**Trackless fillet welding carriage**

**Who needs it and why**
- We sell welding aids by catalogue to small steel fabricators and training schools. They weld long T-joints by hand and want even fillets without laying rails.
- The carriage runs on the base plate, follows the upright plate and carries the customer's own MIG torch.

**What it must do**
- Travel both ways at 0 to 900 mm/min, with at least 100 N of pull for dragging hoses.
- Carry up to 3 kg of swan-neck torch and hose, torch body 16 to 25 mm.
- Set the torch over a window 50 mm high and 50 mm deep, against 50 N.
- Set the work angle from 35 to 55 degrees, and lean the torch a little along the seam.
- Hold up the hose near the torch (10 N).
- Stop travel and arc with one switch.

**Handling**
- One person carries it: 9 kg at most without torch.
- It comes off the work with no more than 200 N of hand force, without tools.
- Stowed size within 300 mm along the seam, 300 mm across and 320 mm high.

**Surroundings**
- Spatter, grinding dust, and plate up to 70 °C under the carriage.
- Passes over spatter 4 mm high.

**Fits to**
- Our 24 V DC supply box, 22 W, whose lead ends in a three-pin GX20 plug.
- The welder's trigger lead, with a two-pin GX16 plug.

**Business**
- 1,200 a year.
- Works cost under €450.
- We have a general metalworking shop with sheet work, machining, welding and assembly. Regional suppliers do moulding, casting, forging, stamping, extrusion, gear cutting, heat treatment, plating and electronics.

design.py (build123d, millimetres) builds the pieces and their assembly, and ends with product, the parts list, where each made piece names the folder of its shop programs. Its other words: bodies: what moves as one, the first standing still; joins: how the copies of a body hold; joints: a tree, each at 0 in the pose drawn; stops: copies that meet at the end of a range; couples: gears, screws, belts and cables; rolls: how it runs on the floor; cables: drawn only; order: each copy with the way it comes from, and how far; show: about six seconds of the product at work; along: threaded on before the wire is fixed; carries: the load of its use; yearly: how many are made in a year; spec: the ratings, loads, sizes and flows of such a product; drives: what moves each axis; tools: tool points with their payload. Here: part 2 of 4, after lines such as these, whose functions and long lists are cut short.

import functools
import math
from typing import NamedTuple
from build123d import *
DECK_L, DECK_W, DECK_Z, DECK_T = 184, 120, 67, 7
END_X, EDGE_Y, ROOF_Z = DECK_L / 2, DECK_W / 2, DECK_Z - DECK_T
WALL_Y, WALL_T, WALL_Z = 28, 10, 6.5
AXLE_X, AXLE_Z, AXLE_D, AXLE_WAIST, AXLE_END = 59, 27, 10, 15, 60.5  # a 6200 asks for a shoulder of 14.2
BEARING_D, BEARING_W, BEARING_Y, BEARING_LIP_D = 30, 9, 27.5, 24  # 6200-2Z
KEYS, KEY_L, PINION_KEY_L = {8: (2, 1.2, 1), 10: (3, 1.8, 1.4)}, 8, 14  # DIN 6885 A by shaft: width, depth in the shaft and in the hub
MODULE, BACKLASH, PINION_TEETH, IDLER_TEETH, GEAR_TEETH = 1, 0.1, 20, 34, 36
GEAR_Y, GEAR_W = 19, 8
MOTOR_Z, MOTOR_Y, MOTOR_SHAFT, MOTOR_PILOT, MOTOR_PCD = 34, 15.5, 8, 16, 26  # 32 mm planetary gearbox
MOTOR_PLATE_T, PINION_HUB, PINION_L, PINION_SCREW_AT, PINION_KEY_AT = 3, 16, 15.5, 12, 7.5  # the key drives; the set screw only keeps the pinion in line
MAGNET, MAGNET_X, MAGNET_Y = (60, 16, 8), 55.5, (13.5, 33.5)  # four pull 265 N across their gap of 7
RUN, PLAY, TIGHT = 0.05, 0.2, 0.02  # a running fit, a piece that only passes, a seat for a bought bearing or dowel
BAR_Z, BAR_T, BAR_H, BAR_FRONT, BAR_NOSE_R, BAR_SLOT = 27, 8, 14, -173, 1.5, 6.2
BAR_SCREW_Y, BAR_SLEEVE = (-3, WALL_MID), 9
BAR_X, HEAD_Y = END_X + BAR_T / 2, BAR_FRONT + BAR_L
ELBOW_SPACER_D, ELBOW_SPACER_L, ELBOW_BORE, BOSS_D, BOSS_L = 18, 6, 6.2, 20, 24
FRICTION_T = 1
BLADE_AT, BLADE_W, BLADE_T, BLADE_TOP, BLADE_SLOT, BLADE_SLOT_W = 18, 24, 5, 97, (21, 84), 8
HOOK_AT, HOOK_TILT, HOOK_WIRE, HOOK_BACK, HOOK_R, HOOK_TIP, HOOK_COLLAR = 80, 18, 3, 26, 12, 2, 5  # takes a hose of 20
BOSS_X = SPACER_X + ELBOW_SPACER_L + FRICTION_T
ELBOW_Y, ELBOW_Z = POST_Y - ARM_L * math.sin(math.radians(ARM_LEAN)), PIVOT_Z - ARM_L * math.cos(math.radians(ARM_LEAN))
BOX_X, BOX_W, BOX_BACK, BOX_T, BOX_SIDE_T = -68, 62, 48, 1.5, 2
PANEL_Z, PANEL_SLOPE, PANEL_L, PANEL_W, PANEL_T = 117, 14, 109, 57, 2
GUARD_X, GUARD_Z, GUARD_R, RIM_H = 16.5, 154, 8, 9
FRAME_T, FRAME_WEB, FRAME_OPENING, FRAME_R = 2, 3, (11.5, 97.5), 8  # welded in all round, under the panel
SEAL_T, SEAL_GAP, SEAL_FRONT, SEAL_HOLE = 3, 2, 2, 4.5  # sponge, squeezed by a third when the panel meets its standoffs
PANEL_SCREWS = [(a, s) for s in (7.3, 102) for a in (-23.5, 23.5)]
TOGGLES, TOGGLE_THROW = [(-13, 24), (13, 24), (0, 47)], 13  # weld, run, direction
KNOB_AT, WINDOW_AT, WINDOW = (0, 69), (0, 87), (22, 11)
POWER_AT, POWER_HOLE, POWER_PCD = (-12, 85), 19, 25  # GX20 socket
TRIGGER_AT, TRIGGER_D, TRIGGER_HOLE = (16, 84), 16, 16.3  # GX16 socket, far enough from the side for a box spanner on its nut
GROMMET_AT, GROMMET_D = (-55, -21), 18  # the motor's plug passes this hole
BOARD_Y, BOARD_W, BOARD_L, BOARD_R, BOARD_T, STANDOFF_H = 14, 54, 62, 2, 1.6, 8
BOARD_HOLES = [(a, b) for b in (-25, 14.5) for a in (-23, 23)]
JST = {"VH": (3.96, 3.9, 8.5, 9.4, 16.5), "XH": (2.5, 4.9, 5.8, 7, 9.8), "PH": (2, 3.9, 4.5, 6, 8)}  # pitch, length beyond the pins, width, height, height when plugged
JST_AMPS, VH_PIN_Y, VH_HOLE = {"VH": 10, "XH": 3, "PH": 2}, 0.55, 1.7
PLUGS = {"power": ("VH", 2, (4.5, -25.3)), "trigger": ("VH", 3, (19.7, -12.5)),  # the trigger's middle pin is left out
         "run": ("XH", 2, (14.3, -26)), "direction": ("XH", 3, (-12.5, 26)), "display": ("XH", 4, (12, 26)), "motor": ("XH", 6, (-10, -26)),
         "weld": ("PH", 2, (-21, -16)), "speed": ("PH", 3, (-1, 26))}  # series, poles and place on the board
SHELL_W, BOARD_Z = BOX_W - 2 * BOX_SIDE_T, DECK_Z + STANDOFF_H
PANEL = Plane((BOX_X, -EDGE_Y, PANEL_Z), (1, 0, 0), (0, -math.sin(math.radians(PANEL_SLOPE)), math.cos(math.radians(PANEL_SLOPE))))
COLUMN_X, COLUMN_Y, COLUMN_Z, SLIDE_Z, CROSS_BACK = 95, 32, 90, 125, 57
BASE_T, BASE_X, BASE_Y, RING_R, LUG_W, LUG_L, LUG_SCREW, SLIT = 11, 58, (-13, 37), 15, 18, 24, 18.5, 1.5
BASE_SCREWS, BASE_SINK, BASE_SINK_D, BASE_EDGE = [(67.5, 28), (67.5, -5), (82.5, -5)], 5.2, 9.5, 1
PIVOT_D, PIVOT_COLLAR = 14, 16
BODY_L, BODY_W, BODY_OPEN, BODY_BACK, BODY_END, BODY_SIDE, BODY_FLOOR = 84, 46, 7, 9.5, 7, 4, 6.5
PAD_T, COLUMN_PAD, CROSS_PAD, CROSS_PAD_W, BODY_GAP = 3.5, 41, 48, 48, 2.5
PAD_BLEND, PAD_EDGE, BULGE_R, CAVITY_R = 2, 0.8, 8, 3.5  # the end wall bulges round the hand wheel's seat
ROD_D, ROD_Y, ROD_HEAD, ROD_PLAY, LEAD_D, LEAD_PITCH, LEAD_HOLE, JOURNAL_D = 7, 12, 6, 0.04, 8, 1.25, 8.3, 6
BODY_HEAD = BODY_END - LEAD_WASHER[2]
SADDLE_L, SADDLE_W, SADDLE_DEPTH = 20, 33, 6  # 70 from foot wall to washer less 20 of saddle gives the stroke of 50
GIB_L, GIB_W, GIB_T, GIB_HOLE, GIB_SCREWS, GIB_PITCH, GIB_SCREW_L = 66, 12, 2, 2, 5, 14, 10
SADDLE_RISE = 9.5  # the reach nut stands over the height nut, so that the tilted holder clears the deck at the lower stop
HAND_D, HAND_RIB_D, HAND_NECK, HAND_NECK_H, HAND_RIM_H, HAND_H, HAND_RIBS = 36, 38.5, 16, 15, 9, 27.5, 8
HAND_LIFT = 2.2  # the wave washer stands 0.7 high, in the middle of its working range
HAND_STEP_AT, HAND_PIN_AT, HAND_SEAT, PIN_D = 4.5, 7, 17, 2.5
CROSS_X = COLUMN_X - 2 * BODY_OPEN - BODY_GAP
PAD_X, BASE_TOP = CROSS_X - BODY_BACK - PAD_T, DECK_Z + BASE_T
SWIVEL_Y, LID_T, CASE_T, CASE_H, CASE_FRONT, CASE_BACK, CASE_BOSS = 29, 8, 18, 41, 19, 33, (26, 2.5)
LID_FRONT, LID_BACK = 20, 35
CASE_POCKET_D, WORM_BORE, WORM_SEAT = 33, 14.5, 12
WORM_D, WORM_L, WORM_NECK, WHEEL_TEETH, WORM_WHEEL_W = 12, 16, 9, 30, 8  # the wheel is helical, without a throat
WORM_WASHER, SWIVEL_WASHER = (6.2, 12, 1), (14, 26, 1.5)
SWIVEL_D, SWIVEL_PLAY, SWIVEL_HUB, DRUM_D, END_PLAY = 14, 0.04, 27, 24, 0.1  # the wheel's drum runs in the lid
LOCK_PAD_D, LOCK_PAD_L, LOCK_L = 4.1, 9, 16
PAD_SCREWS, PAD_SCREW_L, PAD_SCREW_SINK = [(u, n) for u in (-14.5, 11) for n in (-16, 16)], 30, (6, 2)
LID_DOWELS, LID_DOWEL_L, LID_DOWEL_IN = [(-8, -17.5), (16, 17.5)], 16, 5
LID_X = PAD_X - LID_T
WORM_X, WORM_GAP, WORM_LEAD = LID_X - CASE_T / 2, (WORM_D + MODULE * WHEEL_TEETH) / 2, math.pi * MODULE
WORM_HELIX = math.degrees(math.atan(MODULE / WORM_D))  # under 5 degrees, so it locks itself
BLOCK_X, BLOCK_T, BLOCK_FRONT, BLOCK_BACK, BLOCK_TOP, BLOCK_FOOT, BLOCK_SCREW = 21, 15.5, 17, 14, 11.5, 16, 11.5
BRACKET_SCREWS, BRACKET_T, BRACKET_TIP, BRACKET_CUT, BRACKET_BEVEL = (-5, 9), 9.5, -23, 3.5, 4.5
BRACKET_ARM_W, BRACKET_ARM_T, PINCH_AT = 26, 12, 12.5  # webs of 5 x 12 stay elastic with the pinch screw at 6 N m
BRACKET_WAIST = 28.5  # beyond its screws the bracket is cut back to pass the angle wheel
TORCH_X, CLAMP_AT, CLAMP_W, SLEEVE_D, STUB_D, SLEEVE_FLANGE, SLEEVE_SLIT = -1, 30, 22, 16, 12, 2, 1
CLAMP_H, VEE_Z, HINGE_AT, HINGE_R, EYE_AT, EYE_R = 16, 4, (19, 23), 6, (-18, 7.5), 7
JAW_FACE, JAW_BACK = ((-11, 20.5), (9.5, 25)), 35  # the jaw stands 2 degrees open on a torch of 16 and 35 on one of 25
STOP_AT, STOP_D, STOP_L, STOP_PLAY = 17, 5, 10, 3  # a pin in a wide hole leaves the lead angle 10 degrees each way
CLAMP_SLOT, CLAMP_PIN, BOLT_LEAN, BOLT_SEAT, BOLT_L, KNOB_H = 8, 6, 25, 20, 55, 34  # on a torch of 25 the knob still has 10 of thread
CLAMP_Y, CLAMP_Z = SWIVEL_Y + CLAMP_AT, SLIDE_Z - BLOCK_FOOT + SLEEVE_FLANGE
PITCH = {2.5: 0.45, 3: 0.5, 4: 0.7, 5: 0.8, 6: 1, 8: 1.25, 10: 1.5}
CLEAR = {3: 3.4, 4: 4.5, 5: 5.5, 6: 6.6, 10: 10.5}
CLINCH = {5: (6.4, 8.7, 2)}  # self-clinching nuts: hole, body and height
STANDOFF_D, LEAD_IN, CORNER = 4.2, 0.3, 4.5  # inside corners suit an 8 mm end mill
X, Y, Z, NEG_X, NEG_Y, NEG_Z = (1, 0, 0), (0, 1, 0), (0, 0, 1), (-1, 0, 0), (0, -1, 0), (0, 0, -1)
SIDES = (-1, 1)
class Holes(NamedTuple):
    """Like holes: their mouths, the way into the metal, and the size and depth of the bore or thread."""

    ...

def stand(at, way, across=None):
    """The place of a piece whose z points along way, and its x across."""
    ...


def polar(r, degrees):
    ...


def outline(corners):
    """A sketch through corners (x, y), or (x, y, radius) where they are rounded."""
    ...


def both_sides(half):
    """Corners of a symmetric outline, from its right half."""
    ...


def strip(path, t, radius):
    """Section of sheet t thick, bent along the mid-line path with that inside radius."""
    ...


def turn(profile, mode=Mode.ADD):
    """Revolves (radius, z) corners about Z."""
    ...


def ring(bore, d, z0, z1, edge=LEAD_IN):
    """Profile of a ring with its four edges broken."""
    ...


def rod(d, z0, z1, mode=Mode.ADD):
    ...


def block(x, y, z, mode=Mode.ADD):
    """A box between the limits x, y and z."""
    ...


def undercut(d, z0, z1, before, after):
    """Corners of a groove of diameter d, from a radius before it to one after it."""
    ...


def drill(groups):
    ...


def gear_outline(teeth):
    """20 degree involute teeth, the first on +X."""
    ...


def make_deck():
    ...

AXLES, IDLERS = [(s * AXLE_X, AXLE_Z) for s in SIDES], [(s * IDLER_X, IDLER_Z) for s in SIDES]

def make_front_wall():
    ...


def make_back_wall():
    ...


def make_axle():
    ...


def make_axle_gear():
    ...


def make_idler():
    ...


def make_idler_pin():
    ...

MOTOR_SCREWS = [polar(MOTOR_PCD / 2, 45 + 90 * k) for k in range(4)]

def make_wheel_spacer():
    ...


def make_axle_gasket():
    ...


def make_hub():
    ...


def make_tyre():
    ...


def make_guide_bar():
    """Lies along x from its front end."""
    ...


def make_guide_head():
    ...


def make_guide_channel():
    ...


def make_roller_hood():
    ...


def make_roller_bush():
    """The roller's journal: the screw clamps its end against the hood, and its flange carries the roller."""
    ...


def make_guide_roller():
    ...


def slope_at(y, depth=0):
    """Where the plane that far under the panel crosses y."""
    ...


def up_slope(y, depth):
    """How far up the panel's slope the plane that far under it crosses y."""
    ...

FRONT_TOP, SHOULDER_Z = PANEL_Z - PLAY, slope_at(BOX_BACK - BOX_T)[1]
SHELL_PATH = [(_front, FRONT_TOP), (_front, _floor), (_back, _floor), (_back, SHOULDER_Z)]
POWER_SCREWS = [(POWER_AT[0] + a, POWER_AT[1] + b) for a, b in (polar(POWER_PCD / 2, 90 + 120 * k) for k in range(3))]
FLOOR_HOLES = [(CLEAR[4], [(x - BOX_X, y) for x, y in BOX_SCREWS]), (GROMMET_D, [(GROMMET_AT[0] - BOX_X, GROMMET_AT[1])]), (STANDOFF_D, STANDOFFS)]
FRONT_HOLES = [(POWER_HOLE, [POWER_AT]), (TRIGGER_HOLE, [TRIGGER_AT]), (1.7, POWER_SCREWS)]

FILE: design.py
def make_box_shell():
    """Front, floor and back in one strip; the back ends in a guard."""
    with BuildPart() as shell:
        with BuildSketch(Plane.YZ):
            add(strip(SHELL_PATH, BOX_T, BOX_T))
        extrude(amount=SHELL_W / 2, both=True)
        with BuildSketch(Plane.XZ.offset(-BOX_BACK)):
            add(outline(both_sides([(GUARD_X, SHOULDER_Z), (GUARD_X, GUARD_Z, GUARD_R)])))
        extrude(amount=BOX_T)
        for plane, holes in ((Plane.XY.offset(DECK_Z), FLOOR_HOLES), (Plane.XZ.offset(EDGE_Y - BOX_T), FRONT_HOLES)):
            with BuildSketch(plane):
                for d, spots in holes:
                    with Locations(spots):
                        Circle(d / 2)
            extrude(amount=BOX_T, mode=Mode.SUBTRACT)
    return shell.part


def box_side(rim, radius):
    extrude(outline([(-EDGE_Y, DECK_Z, 2 * BOX_T), (BOX_BACK, DECK_Z, 2 * BOX_T), (*slope_at(BOX_BACK, -rim), radius), (*slope_at(-EDGE_Y, -rim), radius)]), BOX_SIDE_T)


def make_box_outer_side():
    with BuildPart() as side:
        box_side(RIM_H, 5)  # stands proud to guard the toggles
    return side.part


def make_box_inner_side():
    with BuildPart() as side:
        box_side(PANEL_T / 2, 2)
    return side.part


FRAME_FRONT, FRAME_BACK = up_slope(BOX_T - EDGE_Y, SEAL_GAP), up_slope(BOX_BACK - BOX_T, SEAL_GAP + FRAME_T)
RIM_OPENING = both_sides([(SHELL_W / 2 - FRAME_WEB, along, FRAME_R) for along in FRAME_OPENING])
rim_corners = lambda front: both_sides([(SHELL_W / 2, front), (SHELL_W / 2, FRAME_BACK)])


def panel_rim(front, hole):
    """A closed rim from wall to wall, with a hole at each of the panel's screws."""
    with BuildSketch() as rim:
        add(outline(rim_corners(front)))
        add(outline(RIM_OPENING), mode=Mode.SUBTRACT)
        with Locations(PANEL_SCREWS):
            Circle(hole / 2, mode=Mode.SUBTRACT)
    return rim.sketch


def make_panel_frame():
    with BuildPart() as frame:
        extrude(panel_rim(FRAME_FRONT, STANDOFF_D), FRAME_T)
    return frame.part


def make_panel_gasket():
    with BuildPart() as gasket:
        extrude(panel_rim(SEAL_FRONT, SEAL_HOLE), SEAL_T)
    return gasket.part


def make_panel():
    with BuildPart() as panel:
        with BuildSketch():
            with Locations((0, PANEL_L / 2)):
                RectangleRounded(PANEL_W, PANEL_L, 3)
            for d, spots in ((CLEAR[3], PANEL_SCREWS), (12.2, TOGGLES), (7.2, [KNOB_AT])):
                with Locations(spots):
                    Circle(d / 2, mode=Mode.SUBTRACT)
            with Locations(WINDOW_AT):
                RectangleRounded(*WINDOW, 1, mode=Mode.SUBTRACT)
        extrude(amount=PANEL_T)
    return panel.part


def vh_pins(poles):
    return [(s * (poles - 1) * JST["VH"][0] / 2, VH_PIN_Y) for s in SIDES]


def make_control_board():
    with BuildPart() as board:
        with BuildSketch():
            RectangleRounded(BOARD_W, BOARD_L, BOARD_R)
            with Locations(BOARD_HOLES):
                Circle(1.6, mode=Mode.SUBTRACT)
            for series, poles, at in (PLUGS["power"], PLUGS["trigger"]):
                with Locations(at), Locations(vh_pins(poles)):
                    Circle(VH_HOLE / 2, mode=Mode.SUBTRACT)
        extrude(amount=BOARD_T)
    return board.part


# ================================================================ Slides
from_column = lambda spots: [(x - COLUMN_X, y - COLUMN_Y) for x, y in spots]
BASE_HOLES = [Holes([(x, y, BASE_T - BASE_SINK) for x, y in from_column(BASE_SCREWS)], NEG_Z, CLEAR[5], BASE_T - BASE_SINK),
              Holes([(0, 0, BASE_T)], NEG_Z, PIVOT_D, BASE_T, "ream")]
BASE_LUG_HOLES = [Holes([(LUG_W / 2, LUG_SCREW, BASE_T / 2)], NEG_X, CLEAR[5], LUG_W / 2), Holes([(0, LUG_SCREW, BASE_T / 2)], NEG_X, 5, LUG_W / 2, "tap")]


def make_slide_base():
    """A plate with a split ring for the column, about the column's axis."""
    (left, front), (right, back) = from_column(zip((BASE_X, END_X), BASE_Y))
    with BuildPart() as base:
        with BuildSketch() as plan:
            add(outline([(left, front, 6), (right, front, 6), (right, back), (left, back, 6)]))
            Circle(RING_R)
            add(outline(both_sides([(LUG_W / 2, 0), (LUG_W / 2, LUG_L, 2)])))
            fillet(plan.vertices().filter_by(lambda v: abs(math.hypot(v.X, v.Y) - RING_R) < 0.01 and v.X < RING_R - 1), CORNER)
        extrude(amount=BASE_T)
        chamfer(base.edges().group_by(Axis.Z)[-1], BASE_EDGE)
        with Locations([(x, y, BASE_T) for x, y in from_column(BASE_SCREWS)]):
            Hole(BASE_SINK_D / 2, BASE_SINK)
        block((-SLIT / 2, SLIT / 2), (0, LUG_L), (0, BASE_T), Mode.SUBTRACT)
        drill(BASE_HOLES + BASE_LUG_HOLES)
    return base.part


# A slide body stands on z = 0 about its lead screw, is open toward -x and has its gib toward +y.
RODS = [s * ROD_Y for s in SIDES]
BODY_TOP_HOLES = [Holes([(0, 0, BODY_L)], NEG_Z, JOURNAL_D, BODY_HEAD, "ream")]
BODY_ROD_HOLES = [Holes([(0, y, BODY_L) for y in RODS], NEG_Z, ROD_D, BODY_L, "ream")]  # in line through both ends
COLUMN_DROP, COLLAR_H = COLUMN_Z - DECK_Z - 0.5, COLUMN_Z - BASE_TOP
COLUMN_HOLES = [Holes([(0, 0, -COLUMN_DROP)], Z, LEAD_HOLE, COLUMN_DROP + BODY_END)]
COLUMN_PAD_HOLES = [Holes([(BODY_BACK + PAD_T, y * 16, z) for y in SIDES for z in (10, COLUMN_PAD - 6)], NEG_X, 2.5, 3, blind=True)]
CROSS_HOLES = [Holes([(0, 0, 0)], Z, LEAD_HOLE, BODY_END)]
on_pad = lambda spots: [(BODY_BACK + PAD_T, -n, CROSS_BACK - SWIVEL_Y - u) for u, n in spots]
CROSS_PAD_HOLES = [Holes(on_pad(PAD_SCREWS), NEG_X, 3, BODY_BACK + PAD_T - BODY_FLOOR, "tap"),
                   Holes(on_pad(LID_DOWELS), NEG_X, 3 + TIGHT, LID_DOWEL_L - LID_DOWEL_IN - LID_T + 0.5, "ream", True)]
GIB_SPOTS = [GIB_PITCH * (k - (GIB_SCREWS - 1) / 2) for k in range(GIB_SCREWS)]
CAVITY_W = BODY_W - 2 * BODY_SIDE


def gib_holes(pad_l, pad_w):
    """Through the side wall, which is thicker beside a wide pad."""
    walls = {}
    for z in (BODY_L / 2 + along for along in GIB_SPOTS):
        y = (pad_w if z < pad_l else BODY_W) / 2
        walls.setdefault(y, []).append((0, y, z))
    return [Holes(spots, NEG_Y, 3, y - CAVITY_W / 2, "tap") for y, spots in walls.items()]


COLUMN_GIB_HOLES, CROSS_GIB_HOLES = gib_holes(COLUMN_PAD, BODY_W), gib_holes(CROSS_PAD, CROSS_PAD_W)


def slide_body(pad_l, pad_w):
    top = BODY_BACK + PAD_T
    with BuildPart() as body:
        with BuildSketch(Plane.YZ.offset(-BODY_OPEN)):
            ramp = [(pad_w / 2, pad_l), (BODY_W / 2, pad_l + pad_w - BODY_W, 6)] if pad_w > BODY_W else []
            add(outline(both_sides([(pad_w / 2, 0, 1.5), *ramp, (BODY_W / 2, BODY_L, 1.5)])))
        extrude(amount=BODY_OPEN + top)
        with BuildSketch(Plane.XZ):
            add(outline([(BODY_BACK, pad_l, PAD_BLEND), (top, pad_l), (top, BODY_L), (BODY_BACK, BODY_L)]))
        extrude(amount=pad_w, both=True, mode=Mode.SUBTRACT)
        chamfer(body.edges().group_by(Axis.X)[-1], PAD_EDGE)
        with BuildSketch(Plane.YZ.offset(-BODY_OPEN)):
            with Locations((0, BODY_END)):
                RectangleRounded(CAVITY_W, BODY_L - BODY_END - BODY_HEAD, CAVITY_R, align=(Align.CENTER, Align.MIN))
        extrude(amount=BODY_OPEN + BODY_FLOOR, mode=Mode.SUBTRACT)
        with BuildSketch(Plane.XY.offset(BODY_L)) as bulge:
            Circle(BULGE_R)
            Rectangle(2 * BODY_OPEN, SADDLE_L)
            fillet(bulge.vertices().filter_by(lambda v: abs(v.Y) < BULGE_R and -BULGE_R < v.X < 0), CAVITY_R)
        extrude(amount=-BODY_HEAD)
        drill(BODY_TOP_HOLES + BODY_ROD_HOLES)
    return body.part


def make_column():
    r = PIVOT_D / 2 - 0.015
    with BuildPart() as column:
        add(slide_body(COLUMN_PAD, BODY_W))
        turn([(0, 0), (PIVOT_COLLAR / 2, 0), (PIVOT_COLLAR / 2, -COLLAR_H), (r, -COLLAR_H), (r, LEAD_IN - COLUMN_DROP), (r - LEAD_IN, -COLUMN_DROP), (0, -COLUMN_DROP)])
        drill(COLUMN_HOLES + COLUMN_PAD_HOLES + COLUMN_GIB_HOLES)
    return column.part


def make_cross_body():
    with BuildPart() as body:
        add(slide_body(CROSS_PAD, CROSS_PAD_W))
        drill(CROSS_HOLES + CROSS_PAD_HOLES + CROSS_GIB_HOLES)
    return body.part


def make_gib():
    """Hangs on the cone points of its screws; the saddle runs on z = 0."""
    with BuildPart() as gib:
        with BuildSketch():
            RectangleRounded(GIB_L, GIB_W, 1)
            with Locations([(along, 0) for along in GIB_SPOTS]):
                Circle(GIB_HOLE / 2, mode=Mode.SUBTRACT)
        extrude(amount=GIB_T)
    return gib.part


SADDLE_AXIS = (COLUMN_X - CROSS_X) / 2
SADDLE_HOLES = [  # the bushes lie off their rods by half the play, so that the nuts are in line once the gibs are set
    Holes([(SADDLE_AXIS, 0, -SADDLE_L / 2)], Z, LEAD_D, SADDLE_L, "tap"),
    Holes([(SADDLE_AXIS, y - ROD_PLAY / 2, -SADDLE_L / 2) for y in RODS], Z, ROD_D, SADDLE_L, "ream"),
    Holes([(-SADDLE_AXIS, SADDLE_L / 2, SADDLE_RISE)], NEG_Y, LEAD_D, SADDLE_L, "tap"),
    Holes([(-SADDLE_AXIS, SADDLE_L / 2, SADDLE_RISE + z + ROD_PLAY / 2) for z in RODS], NEG_Y, ROD_D, SADDLE_L, "ream"),
]


def make_saddle():
    """Nut and bushes of both slides, crossed back to back."""
    with BuildPart() as saddle:
        for side, turned, rise in ((1, 0, 0), (-1, 90, SADDLE_RISE)):
            with BuildSketch(Plane.YZ):
                with Locations((0, rise)):
                    RectangleRounded(SADDLE_W, SADDLE_L, 1, rotation=turned)
            extrude(amount=side * (SADDLE_AXIS + SADDLE_DEPTH))
        drill(SADDLE_HOLES)
    return saddle.part


def hand_wheel_end(shoulder, face):
    """Profile of a spindle from its thrust shoulder, through a wall that ends at face, into the hand wheel."""
    r, top = (JOURNAL_D - RUN) / 2, face + HAND_LIFT + HAND_SEAT - 4
    return [(r, shoulder), (r, top - 0.5), (r - 0.5, top), (0, top)]


def pin_hole(face):
    return [Holes([(JOURNAL_D / 2, 0, face + HAND_LIFT + HAND_PIN_AT)], NEG_X, PIN_D, JOURNAL_D, sink=PIN_D + 2 * LEAD_IN)]


LEAD_RELIEF, ROD_FIT, ROD_PRESS = (6.2, 4.5, BODY_END), ROD_D - ROD_PLAY, ROD_D + 0.03
LEAD_SCREW_PROFILE = [(0, 0.5), (LEAD_D / 2 - 0.3, 0.5), (LEAD_D / 2, 0.8), *undercut(*LEAD_RELIEF, LEAD_D / 2, LEAD_D / 2),
                      (LEAD_D / 2, BODY_L - BODY_END - LEAD_IN), (LEAD_D / 2 - LEAD_IN, BODY_L - BODY_END), *hand_wheel_end(BODY_L - BODY_END, BODY_L)]
# A rod's head is pressed into one end wall; its foot floats in the other by the running fit.
GUIDE_ROD_PROFILE = [(0, 0), (ROD_FIT / 2 - 0.5, 0), (ROD_FIT / 2, 0.5), (ROD_FIT / 2, BODY_L - ROD_HEAD), (ROD_PRESS / 2, BODY_L - ROD_HEAD),
                     (ROD_PRESS / 2, BODY_L - LEAD_IN), (ROD_PRESS / 2 - LEAD_IN, BODY_L), (0, BODY_L)]
ROD_SLOT = (1, 1.5)  # width and depth; it marks the head


def make_lead_screw():
    with BuildPart() as screw:
        turn(LEAD_SCREW_PROFILE)
        drill(pin_hole(BODY_L))
    return screw.part


def make_guide_rod():
    with BuildPart() as guide:
        turn(GUIDE_ROD_PROFILE)
        block((-ROD_D, ROD_D), (-ROD_SLOT[0] / 2, ROD_SLOT[0] / 2), (BODY_L - ROD_SLOT[1], BODY_L), Mode.SUBTRACT)
    return guide.part


HAND_WHEEL_HOLES = [Holes([(0, 0, 0)], Z, JOURNAL_D, HAND_SEAT - 3, "ream", True), Holes([(HAND_NECK / 2, 0, HAND_PIN_AT)], NEG_X, PIN_D, HAND_NECK, sink=PIN_D + 1.5)]


def hand_wheel_casting():
    """Domed and ribbed, cored out under the dome and up the neck."""
    rim, top, wall, neck = HAND_D / 2, HAND_NECK_H + HAND_RIM_H, 2.4, HAND_NECK / 2
    with BuildPart() as wheel:
        with BuildSketch(Plane.XZ) as section:
            with BuildLine():
                Polyline((0, HAND_H), (0, top), (2.2, top), (2.75, 0), (neck - 0.8, 0), (neck - 0.7, HAND_STEP_AT), (neck - 0.4, HAND_STEP_AT), (neck, top - 0.3),
                         (rim - wall - 0.4, top - 1.2), (rim - wall, HAND_NECK_H), (rim, HAND_NECK_H), (rim - 0.25, top))
                TangentArc((0, HAND_H), (rim - 0.25, top), tangent=(1, 0))
            make_face()
            fillet(section.vertices().filter_by(lambda v: 0 < v.X < rim - 1 and v.Y > HAND_NECK_H + 1), 1)
        revolve(axis=Axis.Z)
        with BuildSketch(Plane.XY.offset(HAND_NECK_H)):
            with PolarLocations(HAND_RIB_D / 2 - 1.4, HAND_RIBS):
                RectangleRounded(2.8, 7.5, 1)
        extrude(amount=HAND_RIM_H - 1, taper=2)
    return wheel.part


def make_hand_wheel():
    with BuildPart() as wheel:
        add(hand_wheel_casting())
        drill(HAND_WHEEL_HOLES)
    return wheel.part


# ================================================================ Work angle
# Case and lid lie about the worm wheel's axis, x toward the worm and y up; they meet on z = 0.
CASE_POCKET, PAD_SCREW_SEAT = (CASE_T + WORM_WHEEL_W) / 2 + SWIVEL_WASHER[2], PAD_SCREW_SINK[1] - CASE_T
CASE_HOLES = [Holes([(u, n, 0) for u, n in PAD_SCREWS], NEG_Z, CLEAR[3], CASE_T), Holes([(u, n, 0) for u, n in LID_DOWELS], NEG_Z, 3 - TIGHT, LID_DOWEL_IN, "ream", True),
              Holes([(0, 0, -CASE_POCKET)], NEG_Z, SWIVEL_D, CASE_T + CASE_BOSS[1] - CASE_POCKET, "ream")]
CASE_WORM_HOLES = [Holes([(WORM_GAP, WORM_SEAT, -CASE_T / 2)], Y, JOURNAL_D, CASE_H / 2 - WORM_SEAT, "ream")]
LID_HOLES = [Holes([(u, n, LID_T) for u, n in PAD_SCREWS], NEG_Z, CLEAR[3], LID_T), Holes([(u, n, LID_T) for u, n in LID_DOWELS], NEG_Z, 3 + TIGHT, LID_T, "ream")]
LOCK_MOUTH = [(LID_BACK, 0, LID_T / 2)]
LOCK_HOLES = [Holes(LOCK_MOUTH, NEG_X, 5 - PITCH[5], LID_BACK - DRUM_D / 2 + 1), Holes(LOCK_MOUTH, NEG_X, 5, LOCK_L, "tap", True)]


def make_worm_case():
    with BuildPart() as case:
        with BuildSketch():
            with Locations(((CASE_BACK - CASE_FRONT) / 2, 0)):
                RectangleRounded(CASE_FRONT + CASE_BACK, CASE_H, 1.5)
        extrude(amount=-CASE_T)
        rod(CASE_BOSS[0] - 1, -CASE_T - CASE_BOSS[1], -CASE_T)
        rod(CASE_POCKET_D, -CASE_POCKET, 0, Mode.SUBTRACT)
        with BuildSketch(Plane.XZ.offset(-WORM_SEAT)):
            with Locations((WORM_GAP, -CASE_T / 2)):
                Circle(WORM_BORE / 2)
        extrude(amount=CASE_H, mode=Mode.SUBTRACT)
        with BuildSketch(Plane.XY.offset(-CASE_T)):
            with Locations(PAD_SCREWS):
                Circle(PAD_SCREW_SINK[0] / 2)
        extrude(amount=PAD_SCREW_SINK[1], mode=Mode.SUBTRACT)
        drill(CASE_HOLES + CASE_WORM_HOLES)
    return case.part


def make_worm_lid():
    with BuildPart() as lid:
        with BuildSketch():
            with Locations(((LID_BACK - LID_FRONT) / 2, 0)):
                RectangleRounded(LID_FRONT + LID_BACK, CROSS_PAD_W, 1.5)
        extrude(amount=LID_T)
        chamfer(lid.edges().filter_by(Plane.XY), PAD_EDGE)
        turn([(0, 0), (DRUM_D / 2 + LEAD_IN, 0), (DRUM_D / 2, LEAD_IN), (DRUM_D / 2, LID_T), (0, LID_T)], Mode.SUBTRACT)
        drill(LID_HOLES + LOCK_HOLES)
    return lid.part


_pad = LOCK_PAD_D / 2
LOCK_PAD_PROFILE = [(0, 0), (_pad - LEAD_IN, 0), (_pad, LEAD_IN), (_pad, LOCK_PAD_L - LEAD_IN), (_pad - LEAD_IN, LOCK_PAD_L), (0, LOCK_PAD_L)]


def make_lock_pad():
    with BuildPart() as pad:
        turn(LOCK_PAD_PROFILE)
    return pad.part


WORM_TIP, WORM_ROOT, WORM_FOOT = WORM_D / 2 + MODULE, WORM_D / 2 - 1.25 * MODULE, 0.5 - CASE_H / 2
WORM_COLLAR_R, WORM_COLLAR_TOP, WORM_SHOULDER = (WORM_BORE - RUN) / 2, WORM_FOOT + 5, WORM_SEAT - WORM_WASHER[2]
WORM_TRIM = WORM_TIP - WORM_NECK / 2  # both ends are bevelled, so that the thread leaves no feather edge
WORM_PROFILE = [(0, WORM_FOOT), (WORM_COLLAR_R - LEAD_IN, WORM_FOOT), (WORM_COLLAR_R, WORM_FOOT + LEAD_IN), (WORM_COLLAR_R, WORM_COLLAR_TOP), (WORM_NECK / 2, WORM_COLLAR_TOP), (WORM_NECK / 2, -WORM_L / 2),
                (WORM_TIP, WORM_TRIM - WORM_L / 2), (WORM_TIP, WORM_L / 2 - WORM_TRIM), (WORM_NECK / 2, WORM_L / 2), (WORM_NECK / 2, WORM_SHOULDER), *hand_wheel_end(WORM_SHOULDER, CASE_H / 2)]
worm_gap_at = lambda r: WORM_LEAD / 2 + 2 * (r - WORM_D / 2) * math.tan(math.radians(20))  # width of the thread's groove


def make_worm():
    """One right-hand start; its groove crosses +X at z = 0."""
    with BuildPart(mode=Mode.PRIVATE) as groove:
        with BuildSketch(Plane.XZ):
            Polygon(*[(r, s * worm_gap_at(r) / 2) for r, s in ((WORM_ROOT, -1), (WORM_TIP + 0.3, -1), (WORM_TIP + 0.3, 1), (WORM_ROOT, 1))], align=None)
        sweep(path=Edge.make_helix(WORM_LEAD, WORM_LEAD, WORM_D / 2), is_frenet=True)
    with BuildPart() as worm:
        turn(WORM_PROFILE)
        for k in range(-3, 3):
            with Locations((0, 0, k * WORM_LEAD)):
                add(groove.part, mode=Mode.SUBTRACT)
        drill(pin_hole(CASE_H / 2))
    return worm.part


WHEEL_TIP, DRUM_R, SWIVEL_R = MODULE * (WHEEL_TEETH + 2) / 2, (DRUM_D - SWIVEL_PLAY) / 2, (SWIVEL_D - SWIVEL_PLAY) / 2
_end, _lid, _tail = BLOCK_X - WORM_X, CASE_T / 2 - END_PLAY, CASE_T / 2 + LID_T - 0.5
WORM_WHEEL_PROFILE = [(0, _end), (SWIVEL_R - 0.5, _end), (SWIVEL_R, _end + 0.5), (SWIVEL_R, -WORM_WHEEL_W / 2), (WHEEL_TIP, -WORM_WHEEL_W / 2), (WHEEL_TIP, WORM_WHEEL_W / 2),
                      (SWIVEL_HUB / 2, WORM_WHEEL_W / 2), (SWIVEL_HUB / 2, _lid), (DRUM_R, _lid), (DRUM_R, _tail - 0.5), (DRUM_R - 0.5, _tail), (0, _tail)]

def make_worm_wheel():
    """Wheel, swivel shaft and the lock's drum in one, with right-hand teeth at the worm's lead angle."""
    twist = math.degrees(WORM_WHEEL_W * math.tan(math.radians(WORM_HELIX)) / (MODULE * WHEEL_TEETH / 2))
    teeth = gear_outline(WHEEL_TEETH).face().moved(Location((0, 0, -WORM_WHEEL_W / 2), -twist / 2))
    with BuildPart() as wheel:
        turn([(r, z) for r, z in WORM_WHEEL_PROFILE if r < WHEEL_TIP])
        add(Solid.extrude_linear_with_rotation(teeth, (0, 0, 0), (0, 0, WORM_WHEEL_W), twist))
    return wheel.part


# ================================================================ Torch holder
BLOCK_HOLES = [Holes([(0, 0, BLOCK_T)], NEG_Z, SWIVEL_D, BLOCK_T, "ream")]
BLOCK_PINCH_HOLES = [Holes([(-BLOCK_SCREW, BLOCK_TOP, BLOCK_T / 2)], NEG_Y, CLEAR[6], BLOCK_TOP), Holes([(-BLOCK_SCREW, 0, BLOCK_T / 2)], NEG_Y, 6, 10, "tap", True)]
BLOCK_FOOT_HOLES = [Holes([(u, -BLOCK_FOOT, BLOCK_T / 2) for u in BRACKET_SCREWS], Y, 5, 6.7, "tap", True)]


def make_swivel_block():
    """A split clamp about the swivel shaft, x along the torch and y up."""
    with BuildPart() as clamp:
        with BuildSketch():
            add(outline([(-BLOCK_FRONT, -BLOCK_FOOT, 1), (BLOCK_BACK, -BLOCK_FOOT, 1), (BLOCK_BACK, BLOCK_TOP, BLOCK_TOP), (-BLOCK_FRONT, BLOCK_TOP, 1)]))
            Rectangle(BLOCK_FRONT, SLIT, align=(Align.MAX, Align.CENTER), mode=Mode.SUBTRACT)
        extrude(amount=BLOCK_T)
        drill(BLOCK_HOLES + BLOCK_PINCH_HOLES + BLOCK_FOOT_HOLES)
    return clamp.part


BRACKET_HOLES = [Holes([(BLOCK_X + BLOCK_T / 2 - TORCH_X, u - CLAMP_AT, 0) for u in BRACKET_SCREWS], NEG_Z, CLEAR[5], BRACKET_T), Holes([(0, 0, 0)], NEG_Z, SLEEVE_D, BRACKET_ARM_T, "ream"),
                 Holes([(STOP_AT, 0, 0)], NEG_Z, STOP_D - 2 * TIGHT, STOP_L / 2, "ream", True)]
BRACKET_PINCH_HOLES = [Holes([(-PINCH_AT, -BRACKET_ARM_W / 2, -BRACKET_ARM_T / 2)], Y, CLEAR[5], BRACKET_ARM_W / 2), Holes([(-PINCH_AT, 0, -BRACKET_ARM_T / 2)], Y, 5, BRACKET_ARM_W / 2, "tap")]


def make_torch_bracket():
    """An L under the swivel block, about the lead angle's axis; its arm is a split clamp."""
    tip, inner, waist, outer = (x - TORCH_X for x in (BRACKET_TIP, BLOCK_X, BRACKET_WAIST, BLOCK_X + BLOCK_T))
    side, toe, cut = BRACKET_ARM_W / 2, -BLOCK_FRONT - CLAMP_AT, BRACKET_CUT
    with BuildPart() as bracket:
        with BuildSketch():
            add(outline([(tip, cut - side), (tip + cut, -side), (inner, -side, CORNER), (inner, toe + cut), (inner + cut, toe), (outer - cut, toe), (outer, toe + cut),
                         (outer, -side - 2, 4), (waist, 4 - side, CORNER), (waist, side, 6), (tip + cut, side), (tip, side - cut)]))
            Rectangle(-tip, SLIT, align=(Align.MAX, Align.CENTER), mode=Mode.SUBTRACT)
        extrude(amount=-BRACKET_ARM_T)
        block((inner - 5, outer), (toe, side), (-BRACKET_ARM_T, -BRACKET_T), Mode.SUBTRACT)
        with BuildSketch(Plane.YZ):  # the edge that comes nearest to the deck
            Polygon((side, -BRACKET_ARM_T), (side, BRACKET_BEVEL - BRACKET_ARM_T), (side - BRACKET_BEVEL, -BRACKET_ARM_T), align=None)
        extrude(amount=outer, both=True, mode=Mode.SUBTRACT)
        drill(BRACKET_HOLES + BRACKET_PINCH_HOLES)
    return bracket.part


_sleeve = SLEEVE_D / 2 - 0.01
SLEEVE_PROFILE = [(STUB_D / 2, -BRACKET_ARM_T), (_sleeve - LEAD_IN, -BRACKET_ARM_T), (_sleeve, LEAD_IN - BRACKET_ARM_T), (_sleeve, 0), (CLAMP_W / 2, 0), (CLAMP_W / 2, SLEEVE_FLANGE),
                  (STUB_D / 2 + LEAD_IN, SLEEVE_FLANGE), (STUB_D / 2, SLEEVE_FLANGE - LEAD_IN)]


def make_insulating_sleeve():
    """Slit, so that it closes on the stub under a light pinch."""
    with BuildPart() as sleeve:
        turn(SLEEVE_PROFILE)
        block((0, CLAMP_W), (-SLEEVE_SLIT / 2, SLEEVE_SLIT / 2), (-BRACKET_ARM_T, SLEEVE_FLANGE), Mode.SUBTRACT)
    return sleeve.part


STUB_L, TONGUE = BRACKET_ARM_T + SLEEVE_FLANGE, CLAMP_SLOT - 2 * PLAY
EYE_SLOT_X = EYE_AT[0] + EYE_R + 1
FORK_X = (EYE_SLOT_X, HINGE_AT[0] - HINGE_R - 4)  # the eye bolt stands square to its seat on torches of 16 to 25
CLAMP_HOLES = [Holes([(EYE_AT[0], -CLAMP_W / 2, EYE_AT[1])], Y, CLAMP_PIN - TIGHT, CLAMP_W, "ream"), Holes([(HINGE_AT[0], -TONGUE / 2, HINGE_AT[1])], Y, CLAMP_PIN + 0.1, TONGUE)]
CLAMP_STOP_HOLES = [Holes([(STOP_AT, 0, 0)], Z, STOP_D + 2 * STOP_PLAY, STOP_L / 2 - SLEEVE_FLANGE + 0.5, blind=True)]
CLAMP_CENTRE_HOLES = [Holes([(0, 0, -STUB_L)], Z, 2.5, 3, blind=True, sink=4)]
JAW_HOLES = [Holes([(HINGE_AT[0], -CLAMP_W / 2, HINGE_AT[1])], Y, CLAMP_PIN - TIGHT, CLAMP_W, "ream")]


def on_bolt(along, across=0):
    """(x, z) of a point that far up the leaning eye bolt, and that far outside it."""
    (a, b), (c, d) = polar(along, 90 + BOLT_LEAN), polar(across, 180 + BOLT_LEAN)
    return (EYE_AT[0] + a + c, EYE_AT[1] + b + d)


def make_clamp_body():
    """A 90 degree vee along y on a stub, with a tongue for the jaw and a slot for the eye bolt."""
    left, right, mouth, r = EYE_AT[0] - EYE_R, HINGE_AT[0] + HINGE_R, CLAMP_H - VEE_Z, STUB_D / 2 - 0.015
    with BuildPart() as body:
        with BuildSketch(Plane.XZ):
            add(outline([(left, 0, 5), (right, 0, 3), (right, CLAMP_H), (mouth, CLAMP_H), (0, VEE_Z, CORNER), (-mouth, CLAMP_H), (left, CLAMP_H, 6)]))
        extrude(amount=CLAMP_W / 2, both=True)
        with BuildSketch(Plane.XZ):
            flank = HINGE_AT[0] - HINGE_R
            add(outline([(right, CLAMP_H), (right, HINGE_AT[1]), (flank, HINGE_AT[1]), (flank, VEE_Z + flank, CORNER), (mouth - 2, CLAMP_H - 2)]))
            with Locations(HINGE_AT):
                Circle(HINGE_R)
        extrude(amount=TONGUE / 2, both=True)
        turn([(0, 0), (r, 0), (r, LEAD_IN - STUB_L), (r - LEAD_IN, -STUB_L), (0, -STUB_L)])
        block((left, EYE_SLOT_X), (-CLAMP_SLOT / 2, CLAMP_SLOT / 2), (0, CLAMP_H), Mode.SUBTRACT)
        drill(CLAMP_HOLES + CLAMP_STOP_HOLES + CLAMP_CENTRE_HOLES)
    return body.part


def make_clamp_jaw():
    """Drawn shut, in the clamp body's own place: forked over the tongue and round the eye bolt."""
    (x, z), crown, heel = HINGE_AT, polar(HINGE_R, 52), polar(HINGE_R, 215)
    with BuildPart() as jaw:
        with BuildSketch(Plane.XZ):
            add(outline([(x, z), (x + crown[0], z + crown[1]), (12, JAW_BACK, 10), (on_bolt(BOLT_SEAT)[0] + (JAW_BACK - on_bolt(BOLT_SEAT)[1]) / math.tan(math.radians(BOLT_LEAN)), JAW_BACK, 10),
                         (*on_bolt(BOLT_SEAT, 7), 1), (on_bolt(BOLT_SEAT, 7)[0] + 2, CLAMP_H, 1),
                         (JAW_FACE[0][0], CLAMP_H), *[(*corner, CORNER) for corner in JAW_FACE], (x + heel[0], z + heel[1])]))
            with Locations(HINGE_AT):
                Circle(HINGE_R)
        extrude(amount=CLAMP_W / 2, both=True)
        for root, side in zip(FORK_X, SIDES):
            block((root, root + side * 30), (-CLAMP_SLOT / 2, CLAMP_SLOT / 2), (0, JAW_BACK), Mode.SUBTRACT)
        drill(JAW_HOLES)
    return jaw.part


# ================================================================ Bought parts
def hexagon(across_flats, z0, z1, mode=Mode.ADD):
    with BuildSketch(Plane.XY.offset(z0)) as sketch:
        RegularPolygon(across_flats / 2, 6, major_radius=False)
    extrude(sketch.sketch, z1 - z0, mode=mode)


def shank(d, length):
    return [(0, -length), (d / 2 - 0.1 * d, -length), (d / 2, 0.1 * d - length)]


@functools.cache
def make_cap_screw(d, length):
    head, key = {3: (5.5, 2.5), 5: (8.5, 4), 6: (10, 5)}[d]
    with BuildPart() as screw:
        turn([*shank(d, length), (d / 2, 0), (head / 2, 0), (head / 2, 0.9 * d), (head / 2 - 0.1 * d, d), (0, d)])
        hexagon(key, 0.45 * d, d, Mode.SUBTRACT)
    return screw.part


@functools.cache
def make_countersunk_screw(d, length):
    with BuildPart() as screw:
        turn([*shank(d, length), (d / 2, -0.62 * d), (1.12 * d, 0), (0, 0)])
        hexagon({3: 2, 4: 2.5, 5: 3}[d], -0.44 * d, 0, Mode.SUBTRACT)
    return screw.part


@functools.cache
def make_button_screw(d, length):
    head, high, key = {4: (7.6, 2.2, 2.5), 5: (9.5, 2.75, 3), 6: (10.5, 3.3, 4)}[d]
    with BuildPart() as screw:
        turn([*shank(d, length), (d / 2, 0), (head / 2, 0), (head / 2, 0.6 * high, 0.5 * high), (0.22 * head, high), (0, high)])
        hexagon(key, 0.4 * high, high, Mode.SUBTRACT)
    return screw.part


@functools.cache
def make_pan_screw(d, length):
    head, high = {2.2: (4, 1.6), 3: (5.6, 2.4)}[d]
    with BuildPart() as screw:
        turn([*shank(d, length), (d / 2, 0), (head / 2, 0), (head / 2, high, 0.55 * high), (0, high)])
        for x, y in ((0.25, 0.06), (0.06, 0.25)):
            block((-x * head, x * head), (-y * head, y * head), (0.45 * high, high), Mode.SUBTRACT)
    return screw.part


def make_stud(d, length):
    with BuildPart() as stud:
        turn([*shank(d, length), (d / 2, 0), (0, 0)])
    return stud.part


def make_set_screw(d, length):
    with BuildPart() as screw:
        add(make_stud(d, length))
        hexagon(d / 2, -d / 2, 0, Mode.SUBTRACT)
    return screw.part


CONE_TIP = 0.75


def make_cone_screw(d, length):
    """A set screw with a 90 degree point."""
    with BuildPart() as screw:
        turn([(0, -length), (CONE_TIP / 2, -length), (d / 2, (d - CONE_TIP) / 2 - length), (d / 2, 0), (0, 0)])
        hexagon(d / 2, -d / 2, 0, Mode.SUBTRACT)
    return screw.part


@functools.cache
def make_nut(d, flats, high):
    with BuildPart() as nut:
        hexagon(flats, 0, high)
        turn([(d / 2, 0), (flats / 2, 0), (flats / 2 + high / 2, high / 2), (flats / 2, high), (d / 2, high)], Mode.INTERSECT)
    return nut.part


def make_dome_nut(d, flats):
    r = 0.475 * flats
    with BuildPart() as nut:
        add(make_nut(d, flats, 0.8 * d))
        turn([(d / 2, 0.8 * d), (r, 0.8 * d), (r, 2 * d, r - 0.2), (0, 2 * d), (0, 1.2 * d), (d / 2, 1.2 * d)])
    return nut.part


@functools.cache
def make_locking_nut(d):
    """With a nylon insert under its crown."""
    flats, high, crown = {5: (8, 4.7, 6.2), 6: (10, 5.2, 7)}[d]
    with BuildPart() as nut:
        add(make_nut(d, flats, high))
        turn([(d / 2, high), (0.47 * flats, high), (0.47 * flats, crown, 0.8), (d / 2, crown)])
    return nut.part


def wings(hub, high, span):
    turn([(0, 0), (hub / 2, 0), (hub / 2 - 1.2, high / 2), (0, high / 2)])
    for s in SIDES:
        extrude(Plane.XZ * outline([(s * 4, 0.18 * high), (s * 7, 0.2 * high), (s * span / 2, 0.75 * high, 1), (s * (span / 2 - 4.5), high, 1), (s * 4, high / 2)]), 1.2, both=True)


@functools.cache
def make_wing_nut():
    with BuildPart() as nut:
        wings(12, 15.6, 30.8)
        rod(6, 0, 16, Mode.SUBTRACT)
    return nut.part


def make_wing_screw(d, length):
    """Round wings, as DIN 316 has them."""
    span, high = {5: (26, 13), 6: (32, 16)}[d]
    with BuildPart() as screw:
        turn([(0, 0), (d, 0), (0.8 * d, high / 2, 1), (0, high / 2)])
        with BuildSketch(Plane.XZ):
            add(outline(both_sides([(d - 1, 1), (span / 2 - d, high - 2 * d), (span / 2 - d, high - d), (d / 2, high / 2 - 1)])))
            with Locations([(s * (span / 2 - d), high - d) for s in SIDES]):
                Circle(d)
        extrude(amount=0.2 * d, both=True)
        add(make_stud(d, length))
    return screw.part


@functools.cache
def make_washer(bore, d, t):
    with BuildPart() as washer:
        rod(d, 0, t)
        rod(bore, 0, t, Mode.SUBTRACT)
    return washer.part


@functools.cache
def make_pin(d, length):
    with BuildPart() as pin:
        turn([(0, 0), (0.4 * d, 0), (d / 2, 0.1 * d), (d / 2, length - 0.1 * d), (0.4 * d, length), (0, length)])
    return pin.part


def make_drive_rivet():
    with BuildPart() as rivet:
        turn([*shank(2, 5), (1, 0), (1.8, 0), (1.8, 1.2, 1.1), (0, 1.2)])
    return rivet.part


@functools.cache
def make_clinch_nut(d):
    hole, body, high = CLINCH[d]
    with BuildPart() as nut:
        turn([(d / 2, -0.9), (hole / 2, -0.9), (hole / 2, 0), (body / 2, 0), (body / 2, high), (d / 2, high)])
    return nut.part


def make_eye_bolt():
    """DIN 444 M6, the eye about y."""
    with BuildPart() as bolt:
        Sphere(EYE_R)
        block((-EYE_R, EYE_R), (-3.5, 3.5), (-EYE_R, EYE_R), Mode.INTERSECT)
        rod(6, 0, BOLT_L)
        Cylinder(CLAMP_PIN / 2 + 0.03, 2 * EYE_R, rotation=(90, 0, 0), mode=Mode.SUBTRACT)
    return bolt.part


def make_star_knob(d, hub, hub_h, high, thread, bush=0, dish=0):
    with BuildPart() as knob:
        with BuildSketch(Plane.XY.offset(hub_h)) as star:
            Circle(d / 2)
            with PolarLocations(d / 2 + 5, 8, 22.5):
                Circle(7.2, mode=Mode.SUBTRACT)
            fillet(star.vertices(), 1.5)
        extrude(amount=high - hub_h)
        chamfer(knob.edges().group_by(Axis.Z)[-1], 1)
        if dish:  # a sunk face inside a narrow rim
            with BuildSketch(Plane.XY.offset(high)):
                add(star.sketch_local)
                offset(amount=-2, kind=Kind.INTERSECTION)
            extrude(amount=-dish, mode=Mode.SUBTRACT)
        turn([(0, 0), *([(6, 0), (6, bush)] if bush else []), (hub / 2, bush), (hub / 2 + 1.5, hub_h), (0, hub_h)])
        rod(6, 0, thread, Mode.SUBTRACT)
    return knob.part


def make_key(shaft, length):
    """In its seat on a shaft along z."""
    width, seat, _ = KEYS[shaft]
    with BuildPart() as key:
        with BuildSketch(Plane.YZ.offset(shaft / 2 - seat)):
            SlotOverall(length, width, rotation=90)
        extrude(amount=width)
    return key.part


def make_bearing_ring(bore, d):
    with BuildPart() as race:
        turn(ring(bore, d, 0, BEARING_W))
    return race.part


def make_magnet():
    with BuildPart() as magnet:
        Box(*MAGNET, align=(Align.CENTER, Align.CENTER, Align.MAX))
    return magnet.part


def make_gearmotor():
    """Gearbox, motor and encoder behind the flange face at z = 0; the lead leaves the encoder's cap toward -y."""
    with BuildPart() as motor:
        turn([(0, -72.5), (13.5, -72.5), (13.5, -66), (14.25, -66), (14.25, -34), (16, -34), (16, 0), (MOTOR_PILOT / 2 - 0.02, 0), (MOTOR_PILOT / 2 - 0.02, 2),
              (MOTOR_SHAFT / 2 + 0.02, 2), (MOTOR_SHAFT / 2 + 0.02, -8), (0, -8)])
        block((-3.5, 3.5), (-21.5, -12), (-72.5, -66))
        with Locations(MOTOR_SCREWS):
            rod(3, -7, 0, Mode.SUBTRACT)
    return motor.part


def make_gearmotor_shaft():
    with BuildPart() as shaft:
        turn([(0, -8), (MOTOR_SHAFT / 2 - 0.005, -8), (MOTOR_SHAFT / 2 - 0.005, 18.5), (MOTOR_SHAFT / 2 - 0.5, 19), (0, 19)])
        with Locations((0, 0, GEAR_Y - MOTOR_Y + PINION_KEY_AT)):
            add(make_key(MOTOR_SHAFT, PINION_KEY_L), mode=Mode.SUBTRACT)
    return shaft.part


def make_grommet():
    with BuildPart() as grommet:
        turn([(2, -DECK_T - BOX_T), (GROMMET_D / 2, -DECK_T - BOX_T), (GROMMET_D / 2, 0), (GROMMET_D / 2 + 1.5, 0), (GROMMET_D / 2 + 1.5, 1.5), (2, 1.5)])
    return grommet.part


TOGGLE_PIVOT, TOGGLE_DEPTH = 4.5, 21


def make_toggle_switch():
    """The panel's face is z = 0; the lever throws along y."""
    with BuildPart() as switch:
        block((-6.5, 6.5), (-11.5, 11.5), (-17, -PANEL_T))
        with Locations([(0, y, 0) for y in (-8, 0, 8)]):
            block((-2, 2), (-0.4, 0.4), (-TOGGLE_DEPTH, -17))
        rod(12, -PANEL_T, TOGGLE_PIVOT)
        with Locations((0, 0, TOGGLE_PIVOT)):
            Sphere(5.35, mode=Mode.SUBTRACT)
    return switch.part


def make_toggle_nut():
    with BuildPart() as nut:
        add(make_nut(12, 15, 2.8))
        turn([(6, 0), (7.4, 0), (7.4, TOGGLE_PIVOT, 0.8), (6, TOGGLE_PIVOT)])
    return nut.part


def make_toggle_boot():
    with BuildPart() as boot:
        Sphere(5.3)
        turn([(0, 3), (3.8, 3), (3, 12), (0, 12)])
        rod(3.4, 0, 12, Mode.SUBTRACT)
    return boot.part


def make_toggle_lever():
    with BuildPart() as lever:
        turn([(0, 0), (1.7, 0), (1.7, 12), (2.3, 12), (2.3, 15.5, 1.8), (0, 15.5)])
    return lever.part


def make_potentiometer():
    with BuildPart() as pot:
        turn([(0, -11), (8.25, -11), (8.25, -PANEL_T), (3.5, -PANEL_T), (3.5, 3), (3.02, 3), (3.02, -5), (0, -5)])
        block((-6, 6), (0, 11), (-5.5, -4))
    return pot.part


def make_speed_knob():
    with BuildPart() as knob:
        turn([(5.9, 0), (8.3, 0), (7.6, 15, 1), (6, 15), (6, 14.6), (0, 14.6), (0, 11), (3, 11), (3, 3), (5.9, 3)])
        with BuildSketch(Plane.XY.offset(2)):
            with PolarLocations(8.4, 18):
                Circle(0.9)
        extrude(amount=13, mode=Mode.SUBTRACT)
    return knob.part


def make_display():
    with BuildPart() as display:
        with BuildSketch():
            RectangleRounded(WINDOW[0] - 0.3, WINDOW[1] - 0.3, 1)
        extrude(amount=-PANEL_T)
        block((-15, 15), (-6.5, 6.5), (-10, -PANEL_T))
    return display.part


def socket_pins(count, circle, z0, z1):
    with PolarLocations(circle / 2, count):
        rod(2, z0, z1)


def make_power_socket():
    """The box's face is z = 0."""
    with BuildPart() as socket:
        turn([(0, -9), (POWER_HOLE / 2 - 0.2, -9), (POWER_HOLE / 2 - 0.2, 0), (15.5, 0), (15.5, 2, 0.5), (10, 2), (10, 12), (8.2, 12), (8.2, 2), (0, 2)])
        socket_pins(3, 8, -13, 9)
        with Locations([(x - POWER_AT[0], y - POWER_AT[1]) for x, y in POWER_SCREWS]):
            rod(2.5, 0, 2, Mode.SUBTRACT)
    return socket.part


def make_socket_cap():
    with BuildPart() as cap:
        turn([(9.75, 4.5), (11.7, 4.5), (11.7, 14.5, 0.8), (9, 14.5), (9, 14), (0, 14), (0, 12), (9.75, 12)])
        with BuildSketch(Plane.XY.offset(12.5)):
            SlotOverall(31, 7, rotation=90)  # finger tabs
        extrude(amount=1.4)
    return cap.part


def make_trigger_socket():
    with BuildPart() as socket:
        turn([(0, -7), (TRIGGER_D / 2, -7), (TRIGGER_D / 2, 0), (9.4, 0), (9.4, 1.5), (7.7, 1.5), (7.7, 7, 0.4), (6.2, 7), (6.2, -1), (0, -1)])
        socket_pins(2, 6.5, -11, 5)
        block((-1, 1), (-6.5, -5), (-1, 6))
    return socket.part


def jst_sizes(series, poles):
    """Half the length, half the width, the header's height and the height when plugged."""
    pitch, ends, width, height, plugged = JST[series]
    return ((poles - 1) * pitch + ends) / 2, width / 2, height, plugged


def make_header(series, poles):
    x, y, height, _ = jst_sizes(series, poles)
    with BuildPart() as header:
        block((-x, x), (-y, y), (0, height))
        block((0.8 - x, x - 0.8), (0.8 - y, y - 0.8), (2, height), Mode.SUBTRACT)
        block((-0.7, 0.7), (0, y), (2, height), Mode.SUBTRACT)
    return header.part


def make_plug(series, poles):
    x, y, _, plugged = jst_sizes(series, poles)
    with BuildPart() as plug:
        block((0.8 - x, x - 0.8), (0.77 - y, y - 0.77), (2, plugged))
        block((-0.6, 0.6), (0, y - 0.1), (2, plugged))  # key
    return plug.part


def make_vh_header(poles):
    x, y, height, _ = jst_sizes("VH", poles)
    with BuildPart() as header:
        block((-x, x), (-y, 2.55), (0, 3.2))
        block((1.2 - x, x - 1.2), (2.55, y), (0, height))  # the plug latches over this wall
        with Locations(vh_pins(poles)):
            rod(1.16, -3.4, 10.9)
    return header.part


def make_vh_plug(poles):
    x, y, _, plugged = jst_sizes("VH", poles)
    with BuildPart() as plug:
        block((-x, x), (-4, 2.55), (3.2, plugged))
        block((-2.5, 2.5), (2.55, 5.6), (10, 11.5))
        block((-2.5, 2.5), (y + 0.05, 5.6), (6.5, plugged))  # latch
        with Locations(vh_pins(poles)):
            rod(1.12, 3.2, 12, Mode.SUBTRACT)
    return plug.part


# ================================================================ Places
def meshed(teeth, at, other_teeth, other_at, other_phase):
    """The angle of a gear at (x, z) that puts a gap against the other's tooth."""
    bearing = math.degrees(math.atan2(at[1] - other_at[1], at[0] - other_at[0]))
    return bearing + 180 + (180 - (other_phase - bearing) * other_teeth) / teeth


PINION_PHASE = 90
IDLER_PHASES = [meshed(IDLER_TEETH, at, PINION_TEETH, (0, MOTOR_Z), PINION_PHASE) for at in IDLERS]
AXLE_PHASES = [meshed(GEAR_TEETH, at, IDLER_TEETH, idler, phase) for at, idler, phase in zip(AXLES, IDLERS, IDLER_PHASES)]
in_xz = lambda degrees: (polar(1, degrees)[0], 0, polar(1, degrees)[1])
in_yz = lambda degrees: (0, *polar(1, degrees))
on_shaft = lambda at, y, phase=0, side=1: stand((at[0], side * y, at[1]), (0, side, 0), in_xz(phase))
on_axles = lambda y: [on_shaft(at, y, phase) for at, phase in zip(AXLES, AXLE_PHASES)]
at_wheels = lambda y: [on_shaft(at, y, phase, side) for at, phase in zip(AXLES, AXLE_PHASES) for side in SIDES]
at_bars = lambda y, z: [Pos(s * BAR_X, y, z) for s in SIDES]
at_wing_screws = lambda out: [stand((s * (END_X + BAR_T + out), y, BAR_Z), (s, 0, 0), in_yz(lean)) for s in SIDES for y, lean in zip(BAR_SCREW_Y, (15, 35))]
on_panel = lambda spots, up=PANEL_T: [Location(PANEL) * Pos(a, s, up) for a, s in spots]
on_front = lambda spot, out=0: stand((BOX_X + spot[0], -EDGE_Y - out, spot[1]), NEG_Y)
on_board = lambda name: Pos(BOX_X, BOARD_Y, BOARD_Z + BOARD_T) * Pos(*PLUGS[name][2])
header_of = lambda name: make_vh_header(PLUGS[name][1]) if PLUGS[name][0] == "VH" else make_header(*PLUGS[name][:2])
plug_of = lambda name: make_vh_plug(PLUGS[name][1]) if PLUGS[name][0] == "VH" else make_plug(*PLUGS[name][:2])
along_x = lambda x, y, z, lean=0: stand((x, y, z), X, in_yz(lean))
up_bolt = lambda along: stand((TORCH_X + on_bolt(along)[0], CLAMP_Y, CLAMP_Z + on_bolt(along)[1]), in_xz(90 + BOLT_LEAN), in_xz(BOLT_LEAN))

COLUMN = Pos(COLUMN_X, COLUMN_Y, COLUMN_Z)
CROSS = stand((CROSS_X, CROSS_BACK, SLIDE_Z), NEG_Y, NEG_X)
GIBS = [place * stand((0, SADDLE_W / 2, BODY_L / 2), Y, Z) for place in (COLUMN, CROSS)]
GIB_SCREW_TOP = GIB_T - (GIB_HOLE - CONE_TIP) / 2 + GIB_SCREW_L
GIB_NUTS = [place * stand(spot, Y) for place, groups in ((COLUMN, COLUMN_GIB_HOLES), (CROSS, CROSS_GIB_HOLES)) for holes in groups for spot in holes.spots]
CASE = along_x(LID_X, SWIVEL_Y, SLIDE_Z)
LOCK = CASE * stand((DRUM_R, 0, LID_T / 2), X)
WORM = Pos(WORM_X, SWIVEL_Y + WORM_GAP, SLIDE_Z) * Rot(0, 0, -90)
SPINDLE_FACES = [COLUMN * Pos(0, 0, BODY_L), CROSS * Pos(0, 0, BODY_L), WORM * Pos(0, 0, CASE_H / 2)]
BRACKET, CLAMP = Pos(TORCH_X, CLAMP_Y, SLIDE_Z - BLOCK_FOOT), Pos(TORCH_X, CLAMP_Y, CLAMP_Z)
MOTOR = on_shaft((0, MOTOR_Z), MOTOR_Y)
HOOK_STUD = stand((BOSS_X + BLADE_AT, ELBOW_Y + BLADE_T / 2, ELBOW_Z + HOOK_AT), Y)
TOGGLE_PLACES = [place * Rot(0, 0, turned) for place, turned in zip(on_panel(TOGGLES), (0, 0, 90))]
TOGGLE_LEANS = (TOGGLE_THROW, -TOGGLE_THROW, 0)
LEVER_PLACES = [place * Pos(0, 0, TOGGLE_PIVOT) * Rot(lean, 0, 0) for place, lean in zip(TOGGLE_PLACES, TOGGLE_LEANS)]
KNOB = on_panel([KNOB_AT])[0]
WASHER_M5, WASHER_M6, WHEEL_WASHER, THRUST_WASHER, SPRING_WASHER = (5.3, 10, 1), (6.4, 12, 1.6), (6.4, 15, 2), (6.4, 15, 1.5), 1.5
WASHER_M3, HARD_WASHER, LOCK_WASHER_M5, FRICTION_WASHER = (3.2, 7, 0.5), (5.3, 12, 2), (5.1, 9.2, 1.2), (6.2, ELBOW_SPACER_D, FRICTION_T)

if __name__ == "__main__":
    deck, hub, tyre, key, magnet, wing_screw = make_deck(), make_hub(), make_tyre(), make_key(AXLE_D, KEY_L), make_magnet(), make_wing_screw(6, 30)
    axle, axle_gear, idler, idler_pin, spacer, gasket = make_axle(), make_axle_gear(), make_idler(), make_idler_pin(), make_wheel_spacer(), make_axle_gasket()
    outer_ring, inner_ring = make_bearing_ring(16.5, BEARING_D), make_bearing_ring(AXLE_D, 16.4)
    bar, head, channel, hood, roller = make_guide_bar(), make_guide_head(), make_guide_channel(), make_roller_hood(), make_guide_roller()
    lead_screw, guide_rod, hand_wheel = make_lead_screw(), make_guide_rod(), make_hand_wheel()
    rivet, bush, gib, gib_screw = make_drive_rivet(), make_roller_bush(), make_gib(), make_cone_screw(3, GIB_SCREW_L)
    toggle, boot, lever = make_toggle_switch(), make_toggle_boot(), make_toggle_lever()
    assembly = Compound(children=[
        Pos(0, 0, 0) * deck,  # Deck-1
        stand((0, -WALL_Y, 0), Y, NEG_X) * make_front_wall(),  # Front wall-1
        stand((0, WALL_Y, 0), NEG_Y) * make_back_wall(),  # Back wall-1
